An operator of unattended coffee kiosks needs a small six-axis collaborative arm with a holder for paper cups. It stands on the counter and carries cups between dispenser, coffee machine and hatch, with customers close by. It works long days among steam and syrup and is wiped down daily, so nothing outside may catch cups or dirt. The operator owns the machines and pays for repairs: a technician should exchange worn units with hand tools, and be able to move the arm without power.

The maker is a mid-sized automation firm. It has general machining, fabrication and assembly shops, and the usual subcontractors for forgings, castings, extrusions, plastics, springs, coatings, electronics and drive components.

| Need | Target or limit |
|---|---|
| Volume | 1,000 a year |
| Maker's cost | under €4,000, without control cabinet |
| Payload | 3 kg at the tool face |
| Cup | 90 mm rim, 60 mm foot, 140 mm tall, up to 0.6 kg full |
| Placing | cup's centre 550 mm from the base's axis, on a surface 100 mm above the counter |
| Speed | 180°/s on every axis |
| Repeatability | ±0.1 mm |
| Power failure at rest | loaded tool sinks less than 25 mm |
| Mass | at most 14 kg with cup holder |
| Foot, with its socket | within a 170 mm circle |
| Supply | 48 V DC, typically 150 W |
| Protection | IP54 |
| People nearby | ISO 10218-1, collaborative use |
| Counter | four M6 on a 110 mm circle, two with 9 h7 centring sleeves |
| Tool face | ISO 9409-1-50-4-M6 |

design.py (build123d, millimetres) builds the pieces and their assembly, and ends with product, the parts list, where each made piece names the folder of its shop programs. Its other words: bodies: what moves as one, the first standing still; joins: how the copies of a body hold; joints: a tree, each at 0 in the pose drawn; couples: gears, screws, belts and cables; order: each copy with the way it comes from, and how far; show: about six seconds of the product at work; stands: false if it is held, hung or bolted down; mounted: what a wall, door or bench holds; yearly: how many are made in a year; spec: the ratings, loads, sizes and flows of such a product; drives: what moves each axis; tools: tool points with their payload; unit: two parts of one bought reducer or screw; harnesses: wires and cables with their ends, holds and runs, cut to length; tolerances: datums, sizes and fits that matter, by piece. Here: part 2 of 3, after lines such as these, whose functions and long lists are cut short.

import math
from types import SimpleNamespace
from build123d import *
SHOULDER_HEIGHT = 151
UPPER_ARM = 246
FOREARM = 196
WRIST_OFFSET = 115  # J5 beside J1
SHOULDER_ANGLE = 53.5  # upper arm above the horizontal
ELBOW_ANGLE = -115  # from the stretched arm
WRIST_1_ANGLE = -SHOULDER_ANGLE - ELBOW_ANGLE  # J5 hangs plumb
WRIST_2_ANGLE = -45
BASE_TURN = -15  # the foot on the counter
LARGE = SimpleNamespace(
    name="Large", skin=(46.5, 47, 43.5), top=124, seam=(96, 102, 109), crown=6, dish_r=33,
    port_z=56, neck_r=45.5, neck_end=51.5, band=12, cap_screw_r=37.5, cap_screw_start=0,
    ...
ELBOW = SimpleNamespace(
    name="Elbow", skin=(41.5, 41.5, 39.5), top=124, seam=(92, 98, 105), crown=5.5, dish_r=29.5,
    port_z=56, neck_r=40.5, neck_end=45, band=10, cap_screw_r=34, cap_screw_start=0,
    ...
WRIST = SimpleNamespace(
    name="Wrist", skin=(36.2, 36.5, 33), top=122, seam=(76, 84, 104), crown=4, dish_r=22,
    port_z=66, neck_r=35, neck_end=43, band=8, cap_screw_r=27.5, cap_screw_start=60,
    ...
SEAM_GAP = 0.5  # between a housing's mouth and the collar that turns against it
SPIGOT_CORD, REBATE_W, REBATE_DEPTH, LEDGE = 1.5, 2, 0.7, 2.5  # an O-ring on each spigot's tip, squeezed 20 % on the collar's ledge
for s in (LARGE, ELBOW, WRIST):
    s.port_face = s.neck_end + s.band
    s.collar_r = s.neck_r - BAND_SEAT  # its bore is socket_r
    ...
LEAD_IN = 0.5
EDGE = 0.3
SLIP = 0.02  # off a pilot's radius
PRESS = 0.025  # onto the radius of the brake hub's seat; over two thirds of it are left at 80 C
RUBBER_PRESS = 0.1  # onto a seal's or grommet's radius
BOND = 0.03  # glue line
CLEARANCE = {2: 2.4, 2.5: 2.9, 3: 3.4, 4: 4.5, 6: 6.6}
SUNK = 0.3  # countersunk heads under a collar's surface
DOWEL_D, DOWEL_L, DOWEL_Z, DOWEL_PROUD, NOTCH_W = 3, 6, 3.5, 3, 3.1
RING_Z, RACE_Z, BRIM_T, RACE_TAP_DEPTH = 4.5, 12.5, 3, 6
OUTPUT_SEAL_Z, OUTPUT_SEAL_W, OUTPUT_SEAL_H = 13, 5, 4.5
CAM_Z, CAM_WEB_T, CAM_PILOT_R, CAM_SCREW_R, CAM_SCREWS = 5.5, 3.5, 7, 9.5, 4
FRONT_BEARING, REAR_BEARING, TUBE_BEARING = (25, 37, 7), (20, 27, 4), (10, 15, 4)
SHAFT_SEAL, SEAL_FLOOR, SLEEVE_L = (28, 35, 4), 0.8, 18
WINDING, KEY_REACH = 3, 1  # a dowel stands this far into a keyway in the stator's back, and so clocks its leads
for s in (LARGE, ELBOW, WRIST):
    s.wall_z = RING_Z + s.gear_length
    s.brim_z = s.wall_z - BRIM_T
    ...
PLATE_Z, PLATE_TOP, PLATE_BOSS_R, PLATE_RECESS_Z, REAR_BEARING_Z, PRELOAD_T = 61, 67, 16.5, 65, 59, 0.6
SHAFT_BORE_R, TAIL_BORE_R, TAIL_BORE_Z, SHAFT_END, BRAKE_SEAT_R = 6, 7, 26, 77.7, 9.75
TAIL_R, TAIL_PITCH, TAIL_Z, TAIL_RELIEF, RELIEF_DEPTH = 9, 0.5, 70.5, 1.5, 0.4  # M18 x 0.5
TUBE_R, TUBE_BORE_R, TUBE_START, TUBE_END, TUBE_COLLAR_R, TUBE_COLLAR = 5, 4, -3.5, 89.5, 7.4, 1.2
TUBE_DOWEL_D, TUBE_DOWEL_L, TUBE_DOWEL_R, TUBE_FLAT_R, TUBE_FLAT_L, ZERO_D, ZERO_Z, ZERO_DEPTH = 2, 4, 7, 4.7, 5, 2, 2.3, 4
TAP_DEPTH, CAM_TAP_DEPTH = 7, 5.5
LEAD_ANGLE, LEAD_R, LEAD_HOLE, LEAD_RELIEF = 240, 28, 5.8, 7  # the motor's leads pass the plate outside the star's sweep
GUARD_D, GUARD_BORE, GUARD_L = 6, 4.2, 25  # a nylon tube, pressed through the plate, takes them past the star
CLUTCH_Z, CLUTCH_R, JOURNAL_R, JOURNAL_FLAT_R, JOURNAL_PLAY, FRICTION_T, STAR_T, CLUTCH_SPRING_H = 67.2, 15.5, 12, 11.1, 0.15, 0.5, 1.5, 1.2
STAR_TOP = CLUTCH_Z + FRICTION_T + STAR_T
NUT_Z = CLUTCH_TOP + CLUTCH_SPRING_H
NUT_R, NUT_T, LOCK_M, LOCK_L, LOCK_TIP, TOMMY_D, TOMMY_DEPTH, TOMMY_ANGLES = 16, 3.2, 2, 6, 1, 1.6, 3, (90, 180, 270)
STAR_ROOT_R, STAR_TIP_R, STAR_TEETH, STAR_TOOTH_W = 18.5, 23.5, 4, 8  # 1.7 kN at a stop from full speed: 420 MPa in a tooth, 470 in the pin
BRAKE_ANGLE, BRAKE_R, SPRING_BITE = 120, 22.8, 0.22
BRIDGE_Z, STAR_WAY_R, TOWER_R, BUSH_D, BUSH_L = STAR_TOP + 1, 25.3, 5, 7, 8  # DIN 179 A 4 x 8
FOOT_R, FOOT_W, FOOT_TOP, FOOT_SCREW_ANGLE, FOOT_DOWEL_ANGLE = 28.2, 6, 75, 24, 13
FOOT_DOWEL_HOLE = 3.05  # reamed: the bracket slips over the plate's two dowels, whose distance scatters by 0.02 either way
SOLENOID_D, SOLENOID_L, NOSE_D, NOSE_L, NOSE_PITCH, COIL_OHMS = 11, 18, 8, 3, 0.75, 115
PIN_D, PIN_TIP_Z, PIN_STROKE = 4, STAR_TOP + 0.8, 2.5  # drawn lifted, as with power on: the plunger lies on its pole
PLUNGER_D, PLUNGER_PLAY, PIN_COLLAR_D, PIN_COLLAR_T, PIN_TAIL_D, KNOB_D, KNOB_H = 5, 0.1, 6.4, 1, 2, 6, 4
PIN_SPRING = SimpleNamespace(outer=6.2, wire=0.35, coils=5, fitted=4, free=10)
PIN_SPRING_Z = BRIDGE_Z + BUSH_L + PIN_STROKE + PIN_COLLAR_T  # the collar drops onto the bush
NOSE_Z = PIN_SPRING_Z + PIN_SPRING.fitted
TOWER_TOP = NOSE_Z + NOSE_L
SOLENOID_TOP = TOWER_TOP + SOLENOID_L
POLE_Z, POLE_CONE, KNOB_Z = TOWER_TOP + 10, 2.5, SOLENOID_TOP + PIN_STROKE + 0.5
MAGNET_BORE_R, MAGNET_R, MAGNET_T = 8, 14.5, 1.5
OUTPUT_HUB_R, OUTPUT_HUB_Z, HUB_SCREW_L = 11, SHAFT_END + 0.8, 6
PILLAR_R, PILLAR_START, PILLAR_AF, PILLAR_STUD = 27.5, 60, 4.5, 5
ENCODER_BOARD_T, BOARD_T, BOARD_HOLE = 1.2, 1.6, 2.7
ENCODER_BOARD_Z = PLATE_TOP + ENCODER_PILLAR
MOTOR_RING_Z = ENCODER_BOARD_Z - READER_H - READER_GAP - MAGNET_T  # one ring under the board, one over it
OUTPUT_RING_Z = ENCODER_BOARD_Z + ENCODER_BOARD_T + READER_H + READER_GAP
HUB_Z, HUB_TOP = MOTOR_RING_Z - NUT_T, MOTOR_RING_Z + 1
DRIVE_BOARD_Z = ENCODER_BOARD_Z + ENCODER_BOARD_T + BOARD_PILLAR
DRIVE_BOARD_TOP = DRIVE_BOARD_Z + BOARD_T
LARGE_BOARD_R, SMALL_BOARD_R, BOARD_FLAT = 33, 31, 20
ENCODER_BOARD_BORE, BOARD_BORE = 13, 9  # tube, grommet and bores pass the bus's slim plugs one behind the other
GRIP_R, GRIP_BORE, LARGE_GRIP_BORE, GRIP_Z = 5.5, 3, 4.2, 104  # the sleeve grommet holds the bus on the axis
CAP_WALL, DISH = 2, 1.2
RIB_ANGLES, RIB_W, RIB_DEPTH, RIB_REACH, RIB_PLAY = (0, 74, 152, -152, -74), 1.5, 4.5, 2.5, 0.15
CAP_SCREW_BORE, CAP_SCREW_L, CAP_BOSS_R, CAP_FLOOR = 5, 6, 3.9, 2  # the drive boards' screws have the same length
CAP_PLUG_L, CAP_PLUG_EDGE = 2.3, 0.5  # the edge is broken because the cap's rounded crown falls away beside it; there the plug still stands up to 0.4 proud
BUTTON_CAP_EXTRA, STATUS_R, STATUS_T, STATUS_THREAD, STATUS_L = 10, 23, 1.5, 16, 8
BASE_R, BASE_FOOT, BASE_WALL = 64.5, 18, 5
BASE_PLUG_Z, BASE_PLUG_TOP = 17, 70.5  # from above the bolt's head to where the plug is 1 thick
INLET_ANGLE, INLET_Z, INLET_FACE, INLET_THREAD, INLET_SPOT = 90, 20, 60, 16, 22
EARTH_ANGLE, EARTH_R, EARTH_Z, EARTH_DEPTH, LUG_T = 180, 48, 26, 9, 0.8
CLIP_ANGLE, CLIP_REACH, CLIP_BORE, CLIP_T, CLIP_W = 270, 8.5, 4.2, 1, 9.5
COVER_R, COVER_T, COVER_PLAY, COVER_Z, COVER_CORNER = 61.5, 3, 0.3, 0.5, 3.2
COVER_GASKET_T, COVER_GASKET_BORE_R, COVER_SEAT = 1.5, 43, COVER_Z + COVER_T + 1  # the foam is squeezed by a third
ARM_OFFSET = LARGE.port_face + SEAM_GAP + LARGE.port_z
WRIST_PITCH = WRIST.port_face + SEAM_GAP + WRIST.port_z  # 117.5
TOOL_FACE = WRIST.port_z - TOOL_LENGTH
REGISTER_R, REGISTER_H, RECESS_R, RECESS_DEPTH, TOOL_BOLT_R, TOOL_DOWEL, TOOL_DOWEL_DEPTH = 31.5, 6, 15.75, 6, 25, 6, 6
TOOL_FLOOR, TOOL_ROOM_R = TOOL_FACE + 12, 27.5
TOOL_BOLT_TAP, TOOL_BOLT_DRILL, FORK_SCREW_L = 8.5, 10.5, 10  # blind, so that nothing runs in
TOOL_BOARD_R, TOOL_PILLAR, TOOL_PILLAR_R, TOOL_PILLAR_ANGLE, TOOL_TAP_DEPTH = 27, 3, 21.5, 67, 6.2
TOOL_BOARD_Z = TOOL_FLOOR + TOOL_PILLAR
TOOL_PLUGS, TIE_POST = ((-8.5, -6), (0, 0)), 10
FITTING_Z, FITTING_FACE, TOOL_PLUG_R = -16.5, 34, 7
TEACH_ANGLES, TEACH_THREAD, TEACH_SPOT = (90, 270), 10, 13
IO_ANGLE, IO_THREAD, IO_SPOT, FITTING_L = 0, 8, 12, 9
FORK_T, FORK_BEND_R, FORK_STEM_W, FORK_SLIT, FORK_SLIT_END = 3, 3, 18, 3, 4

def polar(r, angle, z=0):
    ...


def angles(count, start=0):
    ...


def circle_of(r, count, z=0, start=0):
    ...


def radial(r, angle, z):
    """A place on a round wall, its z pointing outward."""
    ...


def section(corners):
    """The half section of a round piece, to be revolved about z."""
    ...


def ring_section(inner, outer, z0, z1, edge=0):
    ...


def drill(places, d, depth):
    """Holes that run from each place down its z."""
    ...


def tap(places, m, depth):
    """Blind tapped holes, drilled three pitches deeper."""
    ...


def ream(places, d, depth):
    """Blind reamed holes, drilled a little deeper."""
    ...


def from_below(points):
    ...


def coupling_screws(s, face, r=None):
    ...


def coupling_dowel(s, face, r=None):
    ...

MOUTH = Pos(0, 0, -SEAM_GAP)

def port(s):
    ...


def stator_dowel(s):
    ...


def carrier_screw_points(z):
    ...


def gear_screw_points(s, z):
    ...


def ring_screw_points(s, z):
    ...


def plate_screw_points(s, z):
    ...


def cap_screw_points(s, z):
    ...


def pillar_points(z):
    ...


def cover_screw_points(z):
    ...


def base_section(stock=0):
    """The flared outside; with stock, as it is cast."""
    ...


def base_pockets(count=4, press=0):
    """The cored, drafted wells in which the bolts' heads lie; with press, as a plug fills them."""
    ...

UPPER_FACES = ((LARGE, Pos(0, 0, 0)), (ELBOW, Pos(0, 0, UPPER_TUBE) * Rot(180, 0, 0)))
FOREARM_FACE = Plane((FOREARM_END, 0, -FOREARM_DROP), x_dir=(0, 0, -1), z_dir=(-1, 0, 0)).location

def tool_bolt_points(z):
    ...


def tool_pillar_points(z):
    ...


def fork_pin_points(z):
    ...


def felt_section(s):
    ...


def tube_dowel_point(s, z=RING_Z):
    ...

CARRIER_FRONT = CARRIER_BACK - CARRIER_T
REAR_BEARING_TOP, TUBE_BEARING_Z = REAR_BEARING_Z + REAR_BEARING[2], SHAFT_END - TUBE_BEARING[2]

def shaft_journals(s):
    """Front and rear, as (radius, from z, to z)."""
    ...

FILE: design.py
def shaft_outline(s, stock=0):
    """With stock on the journals, as it is turned before grinding."""
    (front_r, _, _), (rear_r, _, rear_end) = ((r + stock, z0, z1) for r, z0, z1 in shaft_journals(s))
    abutment_r, rear_abutment_r = FRONT_BEARING[0] / 2 + 1.5, REAR_BEARING[0] / 2 + 1
    sleeve_r, pocket_r = FRONT_BEARING[0] / 2 - SLIP, TUBE_BEARING[1] / 2 + SLIP / 2
    nose, seat_end, relief_z = s.cam_web_z + 1, REAR_BEARING_Z - 1, TAIL_Z - TAIL_RELIEF
    if s.rotor_seat_r > front_r:
        middle = [(abutment_r, s.motor_room_z + 1), (s.rotor_seat_r + 1.5, s.motor_room_z + 1), (s.rotor_seat_r + 1.5, s.stack_z),
                  (s.rotor_seat_r, s.stack_z), (s.rotor_seat_r, seat_end, LEAD_IN), (rear_abutment_r, seat_end), (rear_abutment_r, REAR_BEARING_Z)]
    else:
        middle = [(abutment_r, s.stack_z), (s.rotor_seat_r, s.stack_z), (s.rotor_seat_r, REAR_BEARING_Z, EDGE)]
    return [(SHAFT_BORE_R, nose), (CAM_PILOT_R - SLIP, nose, EDGE), (CAM_PILOT_R - SLIP, s.shaft_face), (sleeve_r, s.shaft_face, LEAD_IN),
            (sleeve_r, s.bearing_z), (front_r, s.bearing_z + LEAD_IN), (front_r, s.lip_z), (abutment_r, s.lip_z), *middle,
            (rear_r, REAR_BEARING_Z), (rear_r, rear_end), (BRAKE_SEAT_R + PRESS, REAR_BEARING_TOP), (BRAKE_SEAT_R + PRESS, relief_z, EDGE),
            (TAIL_R - RELIEF_DEPTH, relief_z), (TAIL_R - RELIEF_DEPTH, TAIL_Z), (TAIL_R, TAIL_Z),
            (TAIL_R, SHAFT_END, EDGE), (pocket_r, SHAFT_END, EDGE), (pocket_r, TUBE_BEARING_Z), (TAIL_BORE_R, TUBE_BEARING_Z),
            (TAIL_BORE_R, TAIL_BORE_Z), (SHAFT_BORE_R, TAIL_BORE_Z)]


def cam_screw_points(z):
    return circle_of(CAM_SCREW_R, CAM_SCREWS, z)


def motor_shaft(s):
    with BuildPart() as part:
        revolve(section(shaft_outline(s)), Axis.Z)
        tap(from_below(cam_screw_points(s.shaft_face)), 2.5, CAM_TAP_DEPTH)
    return part.part


def make_large_motor_shaft():
    return motor_shaft(LARGE)


def make_wrist_motor_shaft():
    return motor_shaft(WRIST)


BRAKE_PLACE = Rot(0, 0, BRAKE_ANGLE) * Pos(BRAKE_R, 0, 0)
PLATE_LIP_R, PLATE_LIP_Z = 12, REAR_BEARING_TOP + PRELOAD_T


def foot_points(angle, z):
    """A pair of holes in the brake bracket's foot, which curves round the joint's axis."""
    return [polar(FOOT_R, side * angle, z) - Vector(BRAKE_R, 0, 0) for side in (-1, 1)]


def under_foot(angle, z=PLATE_TOP):
    """The same pair in the joint's frame."""
    return [polar(FOOT_R, BRAKE_ANGLE + side * angle, z) for side in (-1, 1)]


def plate_tap_points(s):
    """M2.5 for the boards' pillars, the brake bracket and, in the larger joints, the cap's pillars."""
    return pillar_points(PLATE_TOP) + under_foot(FOOT_SCREW_ANGLE) + ([] if s is WRIST else cap_screw_points(s, PLATE_TOP))


def plate_outline(s):
    seat_r, r = REAR_BEARING[1] / 2 + SLIP / 2, s.room_r - SLIP  # the rear bearing floats under its wave washer
    return [(seat_r, REAR_BEARING_Z, EDGE), (PLATE_BOSS_R, REAR_BEARING_Z, EDGE), (PLATE_BOSS_R, PLATE_Z), (r, PLATE_Z, LEAD_IN),
            (r, PLATE_TOP, EDGE), (PLATE_BOSS_R, PLATE_TOP, EDGE), (PLATE_BOSS_R, PLATE_RECESS_Z), (PLATE_LIP_R, PLATE_RECESS_Z),
            (PLATE_LIP_R, PLATE_LIP_Z), (seat_r, PLATE_LIP_Z)]


def bearing_plate(s):
    with BuildPart() as part:
        revolve(section(plate_outline(s)), Axis.Z)
        drill(plate_screw_points(s, PLATE_TOP), CLEARANCE[3], PLATE_TOP - PLATE_Z)
        drill(plate_tap_points(s), 2.5, PLATE_TOP - PLATE_Z)
        ream(under_foot(FOOT_DOWEL_ANGLE), DOWEL_D, DOWEL_L - DOWEL_PROUD)
        drill([polar(LEAD_R, LEAD_ANGLE, PLATE_TOP)], LEAD_HOLE, PLATE_TOP - PLATE_Z)
    return part.part


def make_large_bearing_plate():
    return bearing_plate(LARGE)


def make_elbow_bearing_plate():
    return bearing_plate(ELBOW)


def make_wrist_bearing_plate():
    return bearing_plate(WRIST)


def brake_hub_outline():
    bore_r, foot, face = BRAKE_SEAT_R, REAR_BEARING_TOP, PLATE_RECESS_Z + 0.7
    sleeve_r, journal_r = PLATE_LIP_R - 0.9, JOURNAL_R - JOURNAL_PLAY
    return [(bore_r, foot, EDGE), (sleeve_r, foot), (sleeve_r, face), (CLUTCH_R, face), (CLUTCH_R, CLUTCH_Z),
            (journal_r, CLUTCH_Z), (journal_r, TAIL_Z, EDGE), (bore_r, TAIL_Z)]


def make_brake_hub():
    """Its two flats drive both friction washers, so that no torque passes through the spring."""
    with BuildPart() as part:
        revolve(section(brake_hub_outline()), Axis.Z)
        with BuildSketch(Plane.XY.offset(CLUTCH_Z)):
            with PolarLocations(JOURNAL_FLAT_R - JOURNAL_PLAY, 2):
                Rectangle(JOURNAL_R, JOURNAL_R, align=(Align.MIN, Align.CENTER))
        extrude(amount=TAIL_Z - CLUTCH_Z, mode=Mode.SUBTRACT)
    return part.part


def make_brake_star():
    """The disc of a slip clutch: gripped between the friction washers, it slips when the pin stops it at speed."""
    with BuildPart() as part:
        with BuildSketch() as star:
            with PolarLocations(STAR_ROOT_R, STAR_TEETH, 180 / STAR_TEETH):
                Rectangle(STAR_ROOT_R, STAR_TOOTH_W)
            Circle(STAR_ROOT_R)
            Circle(STAR_TIP_R, mode=Mode.INTERSECT)
            for r, radius in ((STAR_ROOT_R, 2), (STAR_TIP_R, EDGE)):
                fillet([v for v in star.vertices() if abs(math.hypot(v.X, v.Y) - r) < 0.01 and abs(v.Y) > 0.01], radius)
            Circle(JOURNAL_R, mode=Mode.SUBTRACT)
        extrude(amount=STAR_T)
    return part.part


def washer_bore():
    with BuildSketch() as bore:
        Circle(JOURNAL_R)
        Rectangle(2 * JOURNAL_FLAT_R, 2 * CLUTCH_R, mode=Mode.INTERSECT)
    return bore.sketch


def make_friction_washer():
    bore = washer_bore()
    with BuildPart() as part:
        with BuildSketch():
            Circle(CLUTCH_R)
            add(bore, mode=Mode.SUBTRACT)
        extrude(amount=FRICTION_T)
    return part.part


def bracket_outline():
    with BuildSketch() as outline:
        with BuildLine(mode=Mode.PRIVATE):
            middle = CenterArc((-BRAKE_R, 0), FOOT_R, -FOOT_SCREW_ANGLE, 2 * FOOT_SCREW_ANGLE)
        SlotArc(middle, FOOT_W)
        Circle(TOWER_R)
        fillet([v for v in outline.vertices() if abs(math.hypot(v.X, v.Y) - TOWER_R) < 0.01], 3.2)
    return outline.sketch


def make_brake_bracket():
    """Dowelled to the plate. Its tower holds the hardened bush that takes the star's blow off the solenoid."""
    with BuildPart() as part:
        extrude(Pos(0, 0, PLATE_TOP) * bracket_outline(), amount=FOOT_TOP - PLATE_TOP)
        revolve(ring_section(0, TOWER_R, FOOT_TOP, TOWER_TOP), Axis.Z)
        drill([(-BRAKE_R, 0, BRIDGE_Z)], 2 * STAR_WAY_R, BRIDGE_Z - PLATE_TOP)  # the star's teeth pass under the tower
        ream([(0, 0, TOWER_TOP)], BUSH_D, TOWER_TOP - BRIDGE_Z)  # the bush is pressed down onto an anvil under the tower
        drill([(0, 0, TOWER_TOP)], NOSE_D - NOSE_PITCH, NOSE_L + 5 * NOSE_PITCH)
        drill([(0, 0, TOWER_TOP)], NOSE_D, NOSE_L + 2 * NOSE_PITCH)
        drill(foot_points(FOOT_SCREW_ANGLE, FOOT_TOP), CLEARANCE[2.5], FOOT_TOP - PLATE_TOP)
        drill(foot_points(FOOT_DOWEL_ANGLE, FOOT_TOP), FOOT_DOWEL_HOLE, FOOT_TOP - PLATE_TOP)
    return part.part


def make_brake_spring():
    with BuildPart() as part:
        revolve(ring_section(PIN_SPRING.outer / 2 - PIN_SPRING.wire, PIN_SPRING.outer / 2, 0, PIN_SPRING.fitted), Axis.Z)
    return part.part


def nut_hole(foot, angle=0):
    """A radial hole in a nut on the shaft's tail: the lock screw's, or one for a tommy bar."""
    return radial(NUT_R, angle, foot + NUT_T / 2)


def ring_nut(outline, foot):
    with BuildPart() as part:
        revolve(section(outline), Axis.Z)
        drill([nut_hole(foot)], LOCK_M, NUT_R)
        drill([nut_hole(foot, angle) for angle in TOMMY_ANGLES], TOMMY_D, TOMMY_DEPTH)
    return part.part


def clutch_nut_outline():
    return [(TAIL_R, NUT_Z, EDGE), (NUT_R, NUT_Z, EDGE), (NUT_R, NUT_Z + NUT_T, EDGE), (TAIL_R, NUT_Z + NUT_T)]


def make_clutch_nut():
    """It stands clear of the brake hub and bears on the wave spring alone, which sets the slip torque."""
    return ring_nut(clutch_nut_outline(), NUT_Z)


def motor_hub_outline():
    seat_r = MAGNET_R + BOND
    return [(TAIL_R, HUB_Z, EDGE), (NUT_R, HUB_Z, EDGE), (NUT_R, HUB_TOP, EDGE), (seat_r, HUB_TOP, EDGE), (seat_r, MOTOR_RING_Z), (TAIL_R, MOTOR_RING_Z)]


def make_motor_encoder_hub():
    """It stands clear of the clutch nut, and sets its ring's air gap on the same thread."""
    return ring_nut(motor_hub_outline(), HUB_Z)


HUB_SCREW_Z = (OUTPUT_RING_Z + MAGNET_T + TUBE_END) / 2
HUB_SCREW = radial(OUTPUT_HUB_R, 0, HUB_SCREW_Z)


def output_hub_outline():
    sleeve_r, pilot_r, seat = TUBE_R + 0.8, MAGNET_BORE_R - BOND, OUTPUT_RING_Z + MAGNET_T
    return [(TUBE_R, OUTPUT_HUB_Z, EDGE), (sleeve_r, OUTPUT_HUB_Z), (sleeve_r, OUTPUT_RING_Z), (pilot_r, OUTPUT_RING_Z, EDGE), (pilot_r, seat),
            (OUTPUT_HUB_R, seat), (OUTPUT_HUB_R, TUBE_END, EDGE), (TUBE_R, TUBE_END)]


def make_output_encoder_hub():
    """It stands clear of the tube's bearing, and its set screw bears on the tube's flat."""
    with BuildPart() as part:
        revolve(section(output_hub_outline()), Axis.Z)
        drill([HUB_SCREW], 2.5, OUTPUT_HUB_R)
    return part.part


def joint_board(r, thickness, bore=BOARD_BORE):
    """A round board with a cable hole, a flat on the port's side, and notches for solenoid, motor leads and a wrist cap's ribs."""
    ribs = [(angle, WRIST.room_r - RIB_DEPTH + 0.5, 2 * RIB_W) for angle in RIB_ANGLES[1:] if r == SMALL_BOARD_R]
    with BuildPart() as part:
        with BuildSketch():
            Circle(r)
            with Locations((BOARD_FLAT, 0)):
                Rectangle(r, 2 * r, align=(Align.MIN, Align.CENTER), mode=Mode.SUBTRACT)
            for angle, centre, width in ((BRAKE_ANGLE, BRAKE_R, SOLENOID_D + 1), (LEAD_ANGLE, LEAD_R, GUARD_D + 2), *ribs):
                with PolarLocations(centre + r / 2, 1, angle):
                    SlotCenterToCenter(r, width, mode=Mode.SUBTRACT)
            Circle(bore / 2, mode=Mode.SUBTRACT)
            with Locations(*pillar_points(0)):
                Circle(BOARD_HOLE / 2, mode=Mode.SUBTRACT)
        extrude(amount=thickness)
    return part.part


def make_encoder_board():
    return joint_board(SMALL_BOARD_R, ENCODER_BOARD_T, ENCODER_BOARD_BORE)


def make_large_drive_board():
    return joint_board(LARGE_BOARD_R, BOARD_T)


def make_elbow_drive_board():
    return joint_board(LARGE_BOARD_R, BOARD_T)


def make_wrist_drive_board():
    return joint_board(SMALL_BOARD_R, BOARD_T)


def make_tool_board():
    with BuildPart() as part:
        with BuildSketch():
            Circle(TOOL_BOARD_R)
            with Locations(*tool_pillar_points(0)):
                Circle(BOARD_HOLE / 2, mode=Mode.SUBTRACT)
        extrude(amount=BOARD_T)
    return part.part


# ================================================================ bought pieces
def make_ring(inner, outer, z0, z1, edge=0):
    """Magnet rings, sleeves, bushes and spacers."""
    with BuildPart() as part:
        revolve(ring_section(inner, outer, z0, z1, edge), Axis.Z)
    return part.part


def make_wave_washer(inner, outer, z0, z1, thickness):
    """Drawn a little into both faces that it presses on."""
    low, high = z0 - SPRING_BITE, z1 + SPRING_BITE - thickness
    crests = [(k * (inner + outer) / 5, high if k % 2 else low) for k in range(-3, 4)]
    with BuildPart() as part:
        with BuildSketch(Plane.XZ):
            with BuildLine():
                under, over = (Spline([(x, z + lift) for x, z in crests], tangents=[(1, 0)] * len(crests)) for lift in (0, thickness))
                Line(under @ 0, over @ 0)
                Line(under @ 1, over @ 1)
            make_face()
        extrude(amount=outer + 1, both=True)
        revolve(ring_section(inner, outer, z0 - 1, z1 + 1), Axis.Z, mode=Mode.INTERSECT)
    return part.part


def make_bearing_ring(size, outer):
    """The row of balls counts with the outer ring and runs in the inner ring's groove"""
    bore, outside, width = size
    land_r, ball_r = bore / 2 + 0.16 * (outside - bore), 0.15 * (outside - bore)
    a, b = (outside / 2, land_r + 0.1) if outer else (bore / 2, land_r)
    with BuildPart() as part:
        revolve(section([(a, 0, EDGE), (b, 0), (b, width), (a, width, EDGE)]), Axis.Z)
        with Locations((0, 0, width / 2)):
            Torus((bore + outside) / 4, ball_r if outer else ball_r + SLIP, mode=Mode.ADD if outer else Mode.SUBTRACT)
    return part.part


def oring_groove(bore, z0, z1):
    return ring_section(bore / 2 - 0.15, bore / 2 + 1.15, z0, z1)


ORING_DEPTH = 0.8


def make_rigid_ring(s):
    with BuildPart() as part:
        revolve(ring_section(s.flex_r + 0.1, s.ring_r - SLIP, RING_Z, RACE_Z, EDGE), Axis.Z)
        revolve(oring_groove(s.ring_oring, RING_Z, RING_Z + ORING_DEPTH), Axis.Z, mode=Mode.SUBTRACT)
        drill(ring_screw_points(s, RACE_Z), CLEARANCE[3], RACE_Z - RING_Z)
    return part.part


def make_flexspline(s):
    wall_r, brim_r, diaphragm = s.flex_r - 0.5, s.brim_oring / 2 - 0.8, s.brim_z + 0.5
    with BuildPart() as part:
        revolve(section([(wall_r, CAM_Z), (s.flex_r, CAM_Z), (s.flex_r, s.brim_z), (s.gear_r - SLIP, s.brim_z),
                         (s.gear_r - SLIP, s.wall_z, EDGE), (brim_r, s.wall_z), (brim_r, diaphragm), (wall_r, diaphragm)]), Axis.Z)
        revolve(oring_groove(s.brim_oring, s.wall_z - ORING_DEPTH, s.wall_z), Axis.Z, mode=Mode.SUBTRACT)
        drill(gear_screw_points(s, s.wall_z), CLEARANCE[3], BRIM_T)
    return part.part


def make_wave_generator(s):
    """The oval cam with its thin ball bearing, drawn round"""
    with BuildPart() as part:
        revolve(ring_section(CAM_PILOT_R, s.flex_r - 0.6, CAM_Z, RACE_Z, EDGE), Axis.Z)
        revolve(ring_section(CAM_PILOT_R, SHAFT_SEAL[0] / 2, CAM_Z, s.cam_face), Axis.Z)
        revolve(ring_section(0, CAM_SCREW_R + 3, CAM_Z, s.cam_web_z), Axis.Z, mode=Mode.SUBTRACT)
        revolve(ring_section(s.flex_r - 3.2, s.flex_r - 1.6, CAM_Z, CAM_Z + 1), Axis.Z, mode=Mode.SUBTRACT)
        chamfer(part.edges().filter_by(GeomType.CIRCLE).group_by(Axis.Z)[-1].sort_by(SortBy.RADIUS)[0], EDGE)
        drill(cam_screw_points(s.cam_face), CLEARANCE[2.5], CAM_WEB_T)
    return part.part


def raceway(s, gap):
    """Where the crossed roller bearing's races meet; the rollers count with the inner race"""
    r, z = s.ring_r + gap, s.brim_z - 2 - s.roller
    return [(r, z - s.roller), (r + s.roller, z), (r, z + s.roller)]


def make_inner_race(s):
    way, bore_r, end = raceway(s, 0), s.flex_r + 0.8, s.brim_z - 1
    land_r, step_z = way[0][0], OUTPUT_SEAL_Z + OUTPUT_SEAL_W + 0.2
    with BuildPart() as part:
        revolve(section([(bore_r, RACE_Z), (s.track_r, RACE_Z), (s.track_r, step_z), (land_r, step_z), *way, (land_r, end), (bore_r, end)]), Axis.Z)
        drill(from_below(ring_screw_points(s, RACE_Z)), 3, RACE_TAP_DEPTH)
    return part.part


def make_outer_race(s):
    way, r = raceway(s, 0.05), s.gear_r - SLIP
    land_r, step_z = way[0][0], OUTPUT_SEAL_Z + OUTPUT_SEAL_W
    with BuildPart() as part:
        revolve(section([(r, s.outer_race_z, EDGE), (s.seal_r, s.outer_race_z), (s.seal_r, step_z), (land_r, step_z), *way,
                         (land_r, s.brim_z), (r, s.brim_z)]), Axis.Z)
        drill(gear_screw_points(s, s.brim_z), CLEARANCE[3], s.race_w)
    return part.part


def make_felt_strip(s):
    """Drawn free; its scarfed ends are left off"""
    with BuildPart() as part:
        revolve(felt_section(s), Axis.Z)
    return part.part


def make_stator(s):
    """Laminated stack with its keyway and end windings"""
    bore_r = s.rotor_r + 0.5
    with BuildPart() as part:
        revolve(ring_section(bore_r, s.stator_r, s.stack_z, s.stack_top, EDGE), Axis.Z)
        with Locations((s.stator_r, 0, s.stack_z)):
            Box(2 * (KEY_REACH + 0.2), NOTCH_W, s.stack, align=(Align.CENTER, Align.CENTER, Align.MIN), mode=Mode.SUBTRACT)
        revolve(ring_section(bore_r + 1, s.stator_r - 1.5, s.stack_z - WINDING, s.stack_top + WINDING, 0.8), Axis.Z)
    return part.part


def make_rotor(s):
    bore_r = s.rotor_seat_r + BOND
    with BuildPart() as part:
        revolve(section([(bore_r, s.stack_z, LEAD_IN), (s.rotor_r, s.stack_z, EDGE), (s.rotor_r, s.stack_top, EDGE), (bore_r, s.stack_top)]), Axis.Z)
    return part.part


def make_lip_seal(shaft_r, bore_r, width):
    middle, case_r = (shaft_r + bore_r) / 2, bore_r + RUBBER_PRESS
    with BuildPart() as part:
        revolve(section([(case_r, 0), (case_r, width), (middle + 0.3, width), (middle + 0.3, 1.2), (middle - 0.1, 1.2),
                         (shaft_r + 0.6, width - 0.5), (shaft_r, width - 0.5), (shaft_r, width - 1.3), (shaft_r + 0.4, 0)]), Axis.Z)
    return part.part


def make_oring(bore, cord=1):
    with BuildPart() as part:
        Torus((bore + cord) / 2, cord / 2)
    return part.part


def make_grommet():
    """It goes over the tube's end and leaves its bore free for the plugs."""
    lip_r, grip_r, r = TUBE_BORE_R - 0.1, TUBE_R - RUBBER_PRESS, TUBE_R + 1.2
    with BuildPart() as part:
        revolve(section([(lip_r, -1.2, 0.8), (r, -1.2, LEAD_IN), (r, 2.7), (grip_r, 2.7, EDGE), (grip_r, 0), (lip_r, 0)]), Axis.Z)
    return part.part


def make_sleeve_grommet(bore):
    """Slit down one side, it closes round the bus and buttons into the drive board; the slit is left off"""
    neck_r, low, top = BOARD_BORE / 2 + RUBBER_PRESS, DRIVE_BOARD_Z - 1.2, GRIP_Z + 2
    with BuildPart() as part:
        revolve(section([(3.3, low), (GRIP_R - 0.3, low, 0.8), (GRIP_R - 0.3, DRIVE_BOARD_Z), (neck_r, DRIVE_BOARD_Z), (neck_r, DRIVE_BOARD_TOP),
                         (GRIP_R, DRIVE_BOARD_TOP), (GRIP_R, DRIVE_BOARD_TOP + 1.5), (bore / 2 + 1.5, top), (bore / 2, top, EDGE),
                         (bore / 2, GRIP_Z - 2), (3.3, DRIVE_BOARD_TOP)]), Axis.Z)
    return part.part


def make_base_plug():
    """It fills a bolt's well, flush with the base's flare."""
    well = base_pockets(1, RUBBER_PRESS)
    with BuildPart() as part:
        add(well)
        revolve(base_section(), Axis.Z, mode=Mode.INTERSECT)
        with Locations((0, 0, BASE_PLUG_Z)):
            Box(2 * BASE_R, 2 * BASE_R, BASE_PLUG_TOP - BASE_PLUG_Z, align=(Align.CENTER, Align.CENTER, Align.MIN), mode=Mode.INTERSECT)
    return part.part


def make_cap_plug():
    """It closes a cap's screw well; z = 0 at the cap's top."""
    r = CAP_SCREW_BORE / 2 + 0.2
    with BuildPart() as part:
        revolve(section([(0, -CAP_PLUG_L), (r, -CAP_PLUG_L, EDGE), (r, 0, CAP_PLUG_EDGE), (0, 0)]), Axis.Z)
    return part.part


def make_cable_clip():
    """A P-clip; its doubled tab lies on z = 0."""
    loop = (CLIP_REACH, CLIP_T + CLIP_BORE / 2)
    with BuildPart() as part:
        with BuildSketch(Plane.XZ):
            with Locations((CLIP_REACH, 0)):
                Rectangle(CLIP_REACH + CLIP_W / 2, 2 * CLIP_T, align=(Align.MAX, Align.MIN))
            with Locations(loop):
                Circle(loop[1])
                Circle(CLIP_BORE / 2, mode=Mode.SUBTRACT)
        extrude(amount=CLIP_W / 2, both=True)
        drill([(0, 0, 2 * CLIP_T)], CLEARANCE[4], 2 * CLIP_T)
    return part.part


def make_solenoid():
    bore_r, tail_r, slope = PLUNGER_D / 2 + PLUNGER_PLAY, PIN_TAIL_D / 2 + 2 * PLUNGER_PLAY, 2 * POLE_CONE / (PLUNGER_D - PIN_TAIL_D)
    pole = [(r, POLE_Z + slope * (PLUNGER_D / 2 - r)) for r in (tail_r, bore_r)]
    with BuildPart() as part:
        revolve(section([(bore_r, NOSE_Z), (NOSE_D / 2, NOSE_Z, EDGE), (NOSE_D / 2, TOWER_TOP), (SOLENOID_D / 2, TOWER_TOP),
                         (SOLENOID_D / 2, SOLENOID_TOP, LEAD_IN), (tail_r, SOLENOID_TOP), *pole]), Axis.Z)
    return part.part


def make_brake_pin():
    """The solenoid's plunger: hardened nose, collar for the spring, conical face, and a tail through the pole."""
    nose_r, collar_r, r, tail_r = PIN_D / 2 - SLIP, PIN_COLLAR_D / 2, PLUNGER_D / 2, PIN_TAIL_D / 2
    collar_z, top = PIN_SPRING_Z - PIN_COLLAR_T, KNOB_Z + KNOB_H - 1
    with BuildPart() as part:
        revolve(section([(0, PIN_TIP_Z), (nose_r, PIN_TIP_Z, 0.2), (nose_r, collar_z), (collar_r, collar_z), (collar_r, PIN_SPRING_Z),
                         (r, PIN_SPRING_Z), (r, POLE_Z), (tail_r, POLE_Z + POLE_CONE), (tail_r, top, 0.2), (0, top)]), Axis.Z)
    return part.part


def make_release_knob():
    """With the cap off, it lifts the pin by hand."""
    neck_r, top = PIN_TAIL_D / 2 + 0.7, KNOB_Z + KNOB_H
    with BuildPart() as part:
        revolve(section([(0, KNOB_Z), (neck_r, KNOB_Z), (neck_r, top - 2), (KNOB_D / 2, top - 2), (KNOB_D / 2, top, LEAD_IN), (0, top)]), Axis.Z)
        drill(from_below([(0, 0, KNOB_Z)]), PIN_TAIL_D, KNOB_H - 1)
    return part.part


def make_pin(d, length):
    with BuildPart() as part:
        revolve(ring_section(0, d / 2, 0, length, EDGE), Axis.Z)
    return part.part


def pillar_thread(length):
    return min(length - 0.7, 6)


def make_pillar(length):
    with BuildPart() as part:
        with BuildSketch():
            RegularPolygon(PILLAR_AF / 2, 6, major_radius=False, rotation=30)
        extrude(amount=length)
        revolve(section([(0, 0), (0, -PILLAR_STUD), (1.25, -PILLAR_STUD, EDGE), (1.25, 0)]), Axis.Z)
        drill([(0, 0, length)], 2.5, pillar_thread(length))
    return part.part


def cut_hex_socket(top, across, depth):
    with BuildSketch(Plane.XY.offset(top)) as key:
        RegularPolygon(across / 2, 6, major_radius=False)
    extrude(key.sketch, amount=-depth, mode=Mode.SUBTRACT)


def make_cap_screw(m, length):
    head, key = {2.5: (4.5, 2), 3: (5.5, 2.5), 4: (7, 3), 6: (10, 5)}[m]  # ISO 4762
    with BuildPart() as part:
        revolve(section([(0, -length), (m / 2, -length, 0.12 * m), (m / 2, 0), (head / 2, 0), (head / 2, m, 0.1 * m), (0, m)]), Axis.Z)
        cut_hex_socket(m, key, 0.55 * m)
    return part.part


def make_countersunk_screw(m, length):
    with BuildPart() as part:  # ISO 10642
        revolve(section([(0, -length), (m / 2, -length, 0.1 * m), (m / 2, -0.62 * m), (1.12 * m, 0), (0, 0)]), Axis.Z)
        cut_hex_socket(0, {2: 1.3, 3: 2, 4: 2.5}[m], 0.44 * m)
    return part.part


def make_hub_screw():
    with BuildPart() as part:  # ISO 4026
        revolve(section([(0, -HUB_SCREW_L), (1.25, -HUB_SCREW_L, EDGE), (1.25, 0), (0, 0)]), Axis.Z)
        cut_hex_socket(0, 1.3, 1.5)
    return part.part


def make_lock_screw():
    """Its brass tip bears on the shaft's thread without marking it."""
    r, tip_r, end = LOCK_M / 2, 0.7, -LOCK_L - LOCK_TIP
    with BuildPart() as part:
        revolve(section([(0, end), (tip_r, end), (tip_r, -LOCK_L), (r, -LOCK_L, 0.2), (r, 0), (0, 0)]), Axis.Z)
        cut_hex_socket(0, 0.9, 1.2)
    return part.part


def make_fork_screw():
    with BuildPart() as part:  # ISO 7380
        with BuildSketch(Plane.XZ):
            with BuildLine():
                Polyline((2.5, 3.3), (0, 3.3), (0, -FORK_SCREW_L), (2.4, -FORK_SCREW_L), (3, 0.6 - FORK_SCREW_L), (3, 0), (5.25, 0), (5.25, 0.5))
                RadiusArc((5.25, 0.5), (2.5, 3.3), -6)
            make_face()
        revolve(axis=Axis.Z)
        cut_hex_socket(3.3, 4, 2)
    return part.part


def make_panel_socket(thread, length, across, high, nose_d, nose_h, pins):
    """A round socket that screws into a wall; its hexagon bears on z = 0."""
    with BuildPart() as part:
        with BuildSketch():
            RegularPolygon(across / 2, 6, major_radius=False)
        extrude(amount=high)
        revolve(section([(0, -length), (thread / 2, -length, LEAD_IN), (thread / 2, 0), (nose_d / 2, 1), (nose_d / 2, nose_h, EDGE), (0, nose_h)]), Axis.Z)
        revolve(ring_section(0.33 * nose_d, 0.42 * nose_d, 1, nose_h), Axis.Z, mode=Mode.SUBTRACT)
        drill([(0, 0, nose_h), *circle_of(0.22 * nose_d, pins - 1, nose_h)], nose_d / 10, 3)
    return part.part


def make_teach_button():
    with BuildPart() as part:
        revolve(section([(0, -FITTING_L), (TEACH_THREAD / 2, -FITTING_L, LEAD_IN), (TEACH_THREAD / 2, 0), (6, 0), (6, 2, 0.8),
                         (4, 2), (4, 1), (3.6, 1), (3.6, 2.4, EDGE), (0, 2.4)]), Axis.Z)
        Box(11, 20, 40, mode=Mode.INTERSECT)  # flats for a spanner
    return part.part


def make_status_button():
    with BuildPart() as part:
        revolve(section([(0, -STATUS_L), (STATUS_THREAD / 2, -STATUS_L, LEAD_IN), (STATUS_THREAD / 2, 0), (STATUS_R, 0),
                         (STATUS_R, STATUS_T, LEAD_IN), (0, STATUS_T)]), Axis.Z)
    return part.part


def make_status_nut():
    with BuildPart() as part:
        with BuildSketch():
            RegularPolygon(9.5, 6, major_radius=False)
            Circle(STATUS_THREAD / 2, mode=Mode.SUBTRACT)
        extrude(amount=-3)
    return part.part


# ================================================================ where the joints stand
def joint_frame(s, centre, toward_port, toward_cap):
    """From the point where a joint's axis meets its port's."""
    return Plane(centre - toward_cap * s.port_z, x_dir=toward_port, z_dir=toward_cap).location


def in_arm_plane(angle):
    return Vector(polar(1, angle).X, 0, polar(1, angle).Y)


UP, FRONT = Vector(0, 0, 1), Vector(0, -1, 0)

UPPER_WAY, FORE_WAY = in_arm_plane(SHOULDER_ANGLE), in_arm_plane(SHOULDER_ANGLE + ELBOW_ANGLE)
TOOL_WAY = polar(1, WRIST_2_ANGLE - 90)
AT_J1 = UP * SHOULDER_HEIGHT
AT_J2 = AT_J1 + FRONT * ARM_OFFSET
AT_J3 = AT_J2 + UPPER_WAY * UPPER_ARM
AT_J5 = AT_J3 + FORE_WAY * FOREARM + FRONT * (WRIST_OFFSET - ARM_OFFSET)
AT_J4 = AT_J5 - FRONT * WRIST_PITCH
AT_J6 = AT_J5 - UP * WRIST_PITCH


def axis_of(name, s, frame, holder, output, way, limits, angle, output_frame=None):
    """holder: the link with the housing; output: the link on the flange; way: the positive sense of turning."""
    out = output_frame or frame
    return SimpleNamespace(name=name, size=s, frame=frame, output_frame=out, tube_frame=out * Rot(0, 0, s.zero_angle), holder=holder, output=output,
                           rotor=f"{name} rotor", way=way, range=[limit - angle for limit in limits])


J1 = axis_of("J1", LARGE, joint_frame(LARGE, AT_J1, FRONT, UP), "shoulder", "base", UP, (-270, 270), 0)
J2 = axis_of("J2", LARGE, joint_frame(LARGE, AT_J2, UPPER_WAY, FRONT), "upper arm", "shoulder", FRONT, (-85, 265), SHOULDER_ANGLE,
             joint_frame(LARGE, AT_J2, UP, FRONT))
J3 = axis_of("J3", ELBOW, joint_frame(ELBOW, AT_J3, -UPPER_WAY, FRONT), "upper arm", "forearm", FRONT, (-175, 175), ELBOW_ANGLE,
             joint_frame(ELBOW, AT_J3, FORE_WAY, FRONT))
J4 = axis_of("J4", WRIST, joint_frame(WRIST, AT_J4, -FORE_WAY, -FRONT), "forearm", "wrist 1", FRONT, (-85, 265), WRIST_1_ANGLE,
             joint_frame(WRIST, AT_J4, UP, -FRONT))
J5 = axis_of("J5", WRIST, joint_frame(WRIST, AT_J5, -FRONT, UP), "wrist 1", "wrist 2", UP, (-270, 270), WRIST_2_ANGLE,
             joint_frame(WRIST, AT_J5, -TOOL_WAY, UP))
J6 = axis_of("J6", WRIST, joint_frame(WRIST, AT_J6, UP, -TOOL_WAY), "wrist 2", "tool", TOOL_WAY, (-270, 270), 0)
AXES = (J1, J2, J3, J4, J5, J6)
LINKS = ("base", "shoulder", "upper arm", "forearm", "wrist 1", "wrist 2", "tool")
BASE_FRAME = Rot(0, 0, BASE_TURN)
UPPER_FRAME = J2.frame * port(LARGE)

# ================================================================ copies, joins and order of assembly
PLACES = {}  # piece: the places of its copies
BODIES = {body: [] for body in (*LINKS, *(j.rotor for j in AXES))}
JOINS, ORDER = [], []  # all threads take medium thread locker, but for the earth screw's and those at plastic
REAR, AHEAD = (0, 0, 1), (0, 0, -1)
FLIP = Rot(180, 0, 0)


def at(frame, point):
    return [round(v, 3) for v in (frame * Pos(point)).position]


def along(frame, way):
    return [round(v, 6) for v in (frame * Pos(way)).position - frame.position]


def place(piece, body, frame, spots=(Pos(),)):
    """Sets copies of a piece on a body and gives their names."""
    names = []
    for spot in spots:
        PLACES.setdefault(piece, []).append(frame * (spot if isinstance(spot, Location) else Pos(spot)))
        names.append(f"{piece}-{len(PLACES[piece])}")
    BODIES[body] += names
    return names


def step(names, frame, way, travel=140):
    return {"put": names, "from": along(frame, way), "travel": travel}


def join(names, to, how):
    JOINS.extend([name, to[0], how] for name in names)


def driven_in(piece, body, frame, spots):
    """A step for each screw or fitting that goes in along its own axis."""
    return [step(place(piece, body, frame * spot), frame * spot, REAR, 25) for spot in spots]


def bearing(piece, frame, z, inner, outer):
    """Both rings of a ball bearing; inner and outer are (body, the copy that seats the ring, its join or None)."""
    rings = []
    for ring, (body, seat, how) in (("inner", inner), ("outer", outer)):
        rings += place(f"{piece} {ring} ring", body, frame * Pos(0, 0, z))
        if how:
            join(rings[-1:], seat, how)
    return rings


def pillar_places(points):
    """However a hexagon stops, its corners stand 1.4 clear of the brake star."""
    return [Pos(p) * Rot(0, 0, math.degrees(math.atan2(p.Y, p.X))) for p in points]


def dowel_step(s, body, face, spigot):
    spot = coupling_dowel(s, face, s.socket_r + DOWEL_PROUD - DOWEL_L)
    dowel = place("Dowel", body, spot)
    join(dowel, spigot, "press")  # m6 in a reamed hole, with retaining compound; a hollow punch stops on the spigot and sets its height
    return step(dowel, spot, REAR, 15)


def fit_motor(j):
    s, f = j.size, j.frame
    j.housing = place(f"{s.name} housing", j.holder, f)
    j.stator = place(f"{s.name} stator", j.holder, f)
    j.shaft = place("Wrist motor shaft" if s is WRIST else "Large motor shaft", j.rotor, f)
    j.magnets = place(f"{s.name} rotor", j.rotor, f)
    j.plate = place(f"{s.name} bearing plate", j.holder, f)
    join(j.stator, j.housing, "press")
    join(j.magnets, j.shaft, "glue")
    hub, key = place("Brake hub", j.rotor, f), place("Dowel", j.holder, f * stator_dowel(s) * Pos(0, 0, -DOWEL_L))
    dowels = place("Dowel", j.holder, f, under_foot(FOOT_DOWEL_ANGLE, PLATE_TOP + DOWEL_PROUD - DOWEL_L))
    guard = place("Lead guard", j.holder, f, [polar(LEAD_R, LEAD_ANGLE, PLATE_Z)])
    front = f * Pos(0, 0, s.bearing_z)
    carrier, shaft_seal = place("Seal carrier", j.holder, front), place("Shaft seal", j.holder, front * Pos(0, 0, -SEAL_FLOOR) * FLIP)
    join(hub, j.shaft, "press")
    join(key, j.housing, "press")
    join(dowels + guard, j.plate, "press")
    join(shaft_seal, carrier, "press")
    ORDER.append({"group": j.rotor, "steps": [{"put": j.shaft}, step(j.magnets, f, REAR)]})
    ORDER.append({"group": f"{j.name} plate", "steps": [{"put": j.plate}, step(dowels + guard, f, REAR)]})
    ORDER.append({"group": f"{j.name} seal", "steps": [{"put": carrier}, step(shaft_seal, f, AHEAD)]})
    # The stator goes first, along its dowel into the empty housing at 140 C. The front bearing follows cold, from the mouth, and comes out that way.
    # All presses on the shaft come before the gear: an anvil through the seal backs inner ring and nose, so no force crosses the balls.
    return [{"put": j.housing}, step(key, f * stator_dowel(s), REAR, 40), step(j.stator, f, REAR), *(step(names, f, AHEAD) for names in (
        bearing("Front bearing", f, s.bearing_z, (j.rotor, j.shaft, "press"), (j.holder, j.housing, None)),
        [f"@{j.name} seal"],
        place("Carrier screw", j.holder, front, from_below(carrier_screw_points(CARRIER_FRONT))))), *(step(names, f, REAR) for names in (
        [f"@{j.rotor}"],
        bearing("Rear bearing", f, REAR_BEARING_Z, (j.rotor, j.shaft, "press"), (j.holder, j.plate, None)),
        place("Preload washer", j.holder, f),
        [f"@{j.name} plate"],
        place("Plate screw", j.holder, f, plate_screw_points(s, PLATE_TOP)),
        hub,
        bearing("Tube bearing", f, TUBE_BEARING_Z, (j.output, None, None), (j.rotor, j.shaft, "glue"))))]


def fit_gear(j):
    s, f, out = j.size, j.frame, j.output_frame
    output_seal = place(f"{s.name} output seal", j.holder, f * Pos(0, 0, OUTPUT_SEAL_Z))
    j.flexspline = place(f"{s.name} flexspline", j.holder, f)
    j.ring = place(f"{s.name} rigid ring", j.output, out)
    j.cam = place(f"{s.name} wave generator", j.rotor, f)
    races = place(f"{s.name} outer race", j.holder, f) + place(f"{s.name} inner race", j.output, out)
    j.flange = place(f"{s.name} flange", j.output, out)
    j.tube = place("Cable tube", j.output, j.tube_frame)
    tube_dowel = place("Tube dowel", j.output, out, [tube_dowel_point(s, RING_Z + TUBE_COLLAR - TUBE_DOWEL_L)])
    j.front_grommet = place("Grommet", j.output, out * Pos(0, 0, TUBE_START))
    join(output_seal, races, "press")
    join(tube_dowel, j.flange, "press")
    join(j.tube, j.flange, "glue")
    join(j.front_grommet, j.tube, "press")
    ORDER.append({"group": f"{j.name} gear", "steps": [{"put": j.flexspline + races + j.ring + j.cam}, step(output_seal, f, AHEAD)]})  # as it is supplied
    ORDER.append({"group": f"{j.name} output", "steps": [
        {"put": j.flange}, step(tube_dowel, f, REAR), step(j.tube, f, REAR), step(j.front_grommet, f, AHEAD),
        dowel_step(s, j.output, out * MOUTH, j.flange), {"put": place(f"{s.name} felt strip", j.output, out), "in_place": "wound"}]})
    return [step(names, f, AHEAD) for names in (
        place("Seal sleeve", j.rotor, f * Pos(0, 0, s.bearing_z)),
        place(f"{s.name} brim O-ring", j.holder, f * Pos(0, 0, s.wall_z - ORING_DEPTH / 2)),
        [f"@{j.name} gear"],
        place("Long gear screw" if s is LARGE else "Gear screw", j.holder, f, from_below(gear_screw_points(s, s.outer_race_z))),
        place("Cam screw", j.rotor, f, from_below(cam_screw_points(s.cam_web_z))),
        place(f"{s.name} O-ring", j.output, f * Pos(0, 0, RING_Z + ORING_DEPTH / 2)),
        [f"@{j.name} output"],
        place("Ring screw", j.output, out, from_below(ring_screw_points(s, -SEAM_GAP))))]


def locked_nut(j, piece, foot):
    """A nut on the shaft's tail, and the steps that screw it on and lock it."""
    nut = place(piece, j.rotor, j.frame)
    return nut, [step(nut, j.frame, REAR), *driven_in("Lock screw", j.rotor, j.frame, [nut_hole(foot)])]


def fit_brake(j):
    """The star is listed with the rotor,
    and the pin with the housing, though it slides in its bush"""
    f, tower = j.frame, j.frame * BRAKE_PLACE
    _, set_clutch = locked_nut(j, "Clutch nut", NUT_Z)
    j.solenoid = place("Brake solenoid", j.holder, tower)
    bracket, bush = place("Brake bracket", j.holder, tower), place("Pin bush", j.holder, tower * Pos(0, 0, BRIDGE_Z))
    join(bush, bracket, "press")
    ORDER.append({"group": f"{j.name} brake", "steps": [{"put": bracket}, *(step(names, f, REAR) for names in (
        bush,
        place("Brake pin", j.holder, tower),
        place("Brake spring", j.holder, tower * Pos(0, 0, PIN_SPRING_Z)),
        j.solenoid,
        place("Release knob", j.holder, tower)))]})
    clutch = [step(names, f, REAR) for names in (
        place("Friction washer", j.rotor, f * Pos(0, 0, CLUTCH_Z)),
        place("Brake star", j.rotor, f * Pos(0, 0, STAR_TOP - STAR_T) * Rot(0, 0, BRAKE_ANGLE)),
        place("Friction washer", j.rotor, f * Pos(0, 0, STAR_TOP)),
        place(f"{j.size.name} clutch spring", j.rotor, f))]
    screws = place("Bracket screw", j.holder, tower, foot_points(FOOT_SCREW_ANGLE, FOOT_TOP))
    return [*clutch, *set_clutch, step([f"@{j.name} brake"], f, REAR), step(screws, f, REAR)]


def fit_electronics(j):
    s, f = j.size, j.frame
    motor_hub, set_hub = locked_nut(j, "Motor encoder hub", HUB_Z)
    motor_ring = place("Motor encoder ring", j.rotor, f * Pos(0, 0, MOTOR_RING_Z))
    output_hub = place("Output encoder hub", j.output, j.tube_frame)
    output_ring = place("Output encoder ring", j.output, f * Pos(0, 0, OUTPUT_RING_Z))
    join(motor_ring, motor_hub, "glue")
    join(output_ring, output_hub, "glue")
    ORDER.append({"group": f"{j.name} output encoder", "steps": [
        {"put": output_hub}, step(output_ring, f, AHEAD),
        *driven_in("Hub screw", j.output, j.tube_frame, [radial(TUBE_FLAT_R + HUB_SCREW_L, 0, HUB_SCREW_Z)])]})  # tightened through the open port
    j.encoder_board = place("Encoder board", j.holder, f * Pos(0, 0, ENCODER_BOARD_Z))
    j.board = place(f"{s.name} drive board", j.holder, f * Pos(0, 0, DRIVE_BOARD_Z))
    if s is WRIST:
        j.cap_pillars = place("Button cap pillar" if j is J6 else "Wrist cap pillar", j.holder, f, pillar_places(pillar_points(DRIVE_BOARD_TOP)))
        last = j.cap_pillars
    else:
        j.cap_pillars = place("Large cap pillar", j.holder, f, pillar_places(cap_screw_points(s, PLATE_TOP)))
        last = j.cap_pillars + place("Board screw", j.holder, f, pillar_points(DRIVE_BOARD_TOP))
    return set_hub + [step(names, f, REAR) for names in (
        motor_ring,
        place("Encoder pillar", j.holder, f, pillar_places(pillar_points(PLATE_TOP))),
        j.encoder_board,
        [f"@{j.name} output encoder"],
        place("Board pillar", j.holder, f, pillar_places(pillar_points(ENCODER_BOARD_Z + ENCODER_BOARD_T))),
        j.board, last)]


def fit_grip(j):
    """It goes round the bus once that is threaded."""
    j.grip = place("Large sleeve grommet" if j.size is LARGE else "Sleeve grommet", j.holder, j.frame)
    join(j.grip, j.board, "press")
    return [step(j.grip, j.frame, REAR, 20)]


def couple(s, body, face, collar):
    """Radial screws through a collar into its spigot, and the band that is stretched over them."""
    ORDER.extend(driven_in(f"Coupling screw M{s.coupling_m}", body, Pos(), coupling_screws(s, face)))
    cover = place(f"{s.name} band", body, face)
    join(cover, collar, "press")  # it holds by its own stretch
    ORDER.append({"put": cover, "in_place": "opened"})  # a closed ring, parked on the link and slid over the screws


def close_cap(j):
    """The screws have a sealing coat under their heads."""
    s, f, extra = j.size, j.frame, BUTTON_CAP_EXTRA * (j is J6)
    lid = place("Button cap" if extra else f"{s.name} cap", j.holder, f)
    plugs = place("Cap plug", j.holder, f, cap_screw_points(s, s.top + extra))
    join(plugs, lid, "press")
    if extra:
        seat = f * Pos(0, 0, s.top + extra - DISH)
        ORDER.append({"group": "button cap", "steps": [
            {"put": lid}, step(place("Status button", j.holder, seat), f, REAR),
            step(place("Status button nut", j.holder, seat * Pos(0, 0, -CAP_WALL)), f, AHEAD)]})
        lid = ["@button cap"]
    screws = place("Cap screw", j.holder, f, cap_screw_points(s, s.cap_seat + extra + CAP_FLOOR))
    seal = place(f"{s.name} gasket", j.holder, f)
    join(seal, j.housing, "glue")
    ORDER.extend(step(names, f, REAR, 60) for names in (seal, lid, screws, plugs))


for j in AXES:
    steps = fit_motor(j) + fit_gear(j) + fit_brake(j) + fit_electronics(j) + fit_grip(j)
    ORDER.append({"group": j.name, "steps": steps})

INLET = BASE_FRAME * radial(INLET_FACE, INLET_ANGLE, INLET_Z)
EARTH = BASE_FRAME * Pos(polar(EARTH_R, EARTH_ANGLE, EARTH_Z)) * FLIP
CLIP = BASE_FRAME * Plane(polar(EARTH_R, CLIP_ANGLE, EARTH_Z), x_dir=polar(-1, CLIP_ANGLE), z_dir=AHEAD).location
TOOL_POST = J6.frame * Pos(tool_pillar_points(TOOL_BOARD_Z + BOARD_T)[1])
base, tool_body = place("Base", "base", BASE_FRAME), place("Tool body", "tool", J6.frame)
upper_arm, forearm = place("Upper arm", "upper arm", UPPER_FRAME), place("Forearm", "forearm", J3.output_frame)
ORDER += [
    {"group": "upper arm", "steps": [{"put": upper_arm}, *(dowel_step(s, "upper arm", UPPER_FRAME * face, upper_arm) for s, face in UPPER_FACES)]},
    {"group": "forearm", "steps": [{"put": forearm}, dowel_step(WRIST, "forearm", J3.output_frame * FOREARM_FACE, forearm)]},
    {"group": "tool end", "steps": [
        {"put": tool_body},
        step(place("Tool board spacer", "tool", J6.frame, tool_pillar_points(TOOL_FLOOR)), J6.frame, REAR),
        step(place("Tool board", "tool", J6.frame * Pos(0, 0, TOOL_BOARD_Z)), J6.frame, REAR),
        step(place("Tool board screw", "tool", J6.frame, tool_pillar_points(TOOL_BOARD_Z + BOARD_T)[::2]), J6.frame, REAR),
        step(place("Tie post", "tool", TOOL_POST), J6.frame, REAR),
        step(place("Tie post screw", "tool", TOOL_POST * Pos(0, 0, TIE_POST)), J6.frame, REAR),
        *driven_in("Tool socket", "tool", J6.frame, [radial(FITTING_FACE, IO_ANGLE, FITTING_Z)]),
        *driven_in("Teach button", "tool", J6.frame, [radial(FITTING_FACE, a, FITTING_Z) for a in TEACH_ANGLES])]},
    {"put": base},
    *driven_in("Base socket", "base", INLET, [Pos()]),
    *driven_in("Earth screw", "base", EARTH, [Pos(0, 0, LUG_T)])]
for group, s, body, collar, face, way in (
        ("J1", LARGE, "base", base, J1.output_frame * MOUTH, REAR),
        ("J2", LARGE, "shoulder", J1.housing, J1.frame * port(LARGE), REAR),
        ("upper arm", LARGE, "upper arm", J2.housing, J2.frame * port(LARGE), REAR),
        ("J3", ELBOW, "upper arm", J3.housing, J3.frame * port(ELBOW), AHEAD),
        ("forearm", ELBOW, "forearm", forearm, J3.output_frame * MOUTH, AHEAD),
        ("J4", WRIST, "forearm", J4.housing, J4.frame * port(WRIST), AHEAD),
        ("J5", WRIST, "wrist 1", J5.housing, J5.frame * port(WRIST), AHEAD),
        ("J6", WRIST, "wrist 2", J6.housing, J6.frame * port(WRIST), AHEAD),
        ("tool end", WRIST, "tool", tool_body, J6.output_frame * MOUTH, AHEAD)):
    oring = place(f"{s.name} spigot O-ring", body, face * Pos(0, 0, (REBATE_DEPTH - s.spigot - s.band) / 2))
    ORDER += [step(oring, face, way, 20), step([f"@{group}"], face, way, 16)]
    couple(s, body, face, collar)
ORDER += [step(place("Cable clip", "base", CLIP), CLIP, REAR, 40), *driven_in("Clip screw", "base", CLIP, [Pos(0, 0, 2 * CLIP_T)]),
          step(place("Base gasket", "base", BASE_FRAME * Pos(0, 0, COVER_SEAT - COVER_GASKET_T)), BASE_FRAME, AHEAD, 20),
          step(place("Base cover", "base", BASE_FRAME * Pos(0, 0, COVER_Z)), BASE_FRAME, AHEAD, 20),
          step(place("Cover screw", "base", BASE_FRAME, from_below(cover_screw_points(COVER_Z + SUNK))), BASE_FRAME, AHEAD, 20)]
for j in AXES:
    close_cap(j)
FORK_FRAME = J6.frame * Pos(0, 0, TOOL_FACE)
fork, fork_pilot = place("Cup fork", "tool", FORK_FRAME), place("Fork pilot", "tool", FORK_FRAME)
fork_pins, fork_dowel = place("Dowel", "tool", FORK_FRAME, fork_pin_points(-FORK_T)), place("Fork dowel", "tool", FORK_FRAME, [(TOOL_BOLT_R, 0, -FORK_T)])
join(fork_pins + fork_dowel, fork, "press")
join(fork_pins, fork_pilot, "press")
ORDER += [{"group": "fork", "steps": [{"put": fork}, step(fork_pins + fork_dowel, FORK_FRAME, REAR, 20), step(fork_pilot, FORK_FRAME, REAR, 20)]},
          step(["@fork"], FORK_FRAME, AHEAD, 20),
          step(place("Fork screw", "tool", FORK_FRAME, from_below(tool_bolt_points(-FORK_T))), FORK_FRAME, AHEAD, 20)]
base_plugs = place("Base plug", "base", BASE_FRAME, [Rot(0, 0, a) for a in angles(4)])
join(base_plugs, base, "press")
ORDER.append(step(base_plugs, BASE_FRAME, REAR, 30))  # once the arm is bolted to the counter

# ================================================================ wiring
# Rails
#   +48V  from the cabinet's contactor through the base socket, 14 A without end: J1 to J3 at rated torque and full speed
#         take 12.2 A and their losses. Its 14 A breaker passes 28 A for 3 s, the longest move. AWG16 (15.6 A) and XT30 (15 A,
#         30 A at peak) as far as the elbow; the cabinet's brake chopper keeps it under 54 V
#         Beyond the elbow board's 6 A fuse, 5 A on AWG20 (8.8 A) and Nano-Fit (6 A), as far as the tool board's own 1 A fuse
#   STOP  48 V through the cabinet's stop relay, on a 0.8 A fuse; the only supply of the brake coils and of the gate
#         drivers' enable pins, which no controller and no generating motor can hold up; the coils drain it in 5 ms
#   +5V   from each drive board's LV2862X, 0.6 A: the encoder board
#   +3V3  from each drive board's AP2112K and the tool board's LV2862X, 0.1 A: controller, CAN, buttons, ring light
#   +24V  from the tool board's LM5164, 1 A: the tool socket
# The stop button opens both relay and contactor.
# Loads
#   motor of each joint       DRV8323H and six CSD19537Q3, plug J3    "J1 motor" to "J6 motor"
#   brake of each joint       DMN10H220L with its diode, plug J4      "J1 brake" to "J6 brake"; in turn 20 W for 0.1 s, then pulsed to 1 W
#   both encoders of a joint  the controller's SPI, plug J5           "J1 encoders" to "J6 encoders"
#   status button and light   J6's drive board, plug J6               "Status button"
#   teaching buttons          tool board, plugs J3 and J4             "Free button", "Point button"
#   tool socket               tool board, plug J2                     "Tool socket"; two outputs of 0.5 A, proof against shorts
# The bus goes from board to board through the joints' tubes as two cords of fine-stranded wire, side by side: the supply,
# a twisted pair with a lay of 40, "Bus 1" to "Bus 7"; and CAN with the stop line, twisted with a lay of 20, "CAN 1" to "CAN 7".
# A capacitor on each drive board keeps the stop line quiet. The cords wind up only between two holds: the sleeve grommet,
# and a tie or clip on the next link. A joint comes off with the bus of its own tube, unplugged at the far end.
# An XT30 does not pass a tube, so in J1 and J2 the far one is soldered on after threading.
# The encoders read one turn. Drive and cabinet both store which turn it is, and the brakes keep it while power is off.
BUS_COLOURS = {"+48V": "red", "GND": "black", "CANH": "yellow", "CANL": "green", "STOP": "white"}
SIGNAL_COLOURS = ("red", "black", "yellow", "green", "blue", "white", "grey", "brown")
TOOL_COLOURS = ("red", "blue", "green", "yellow", "pink", "brown", "white", "grey")
TOOL_AMPS = (1, 0.01, 0.01, 0.5, 0.5, 0.01, 0.01, 1)
BUS_AMPS = (14, 13.5, 8.5, 5, 3.6, 2.1, 0.6)  # from the base out
LOOP_Z, TIE_Z = 114, 101  # the bus turns over under the cap, and is tied before it enters the neck
INLINE_PLUGS = {"XT30": (12, 8, 18), "JST SM 3": (25, 8, 18)}


def plug(board, ref, **more):
    return {"board": board[0], "ref": ref, **more}
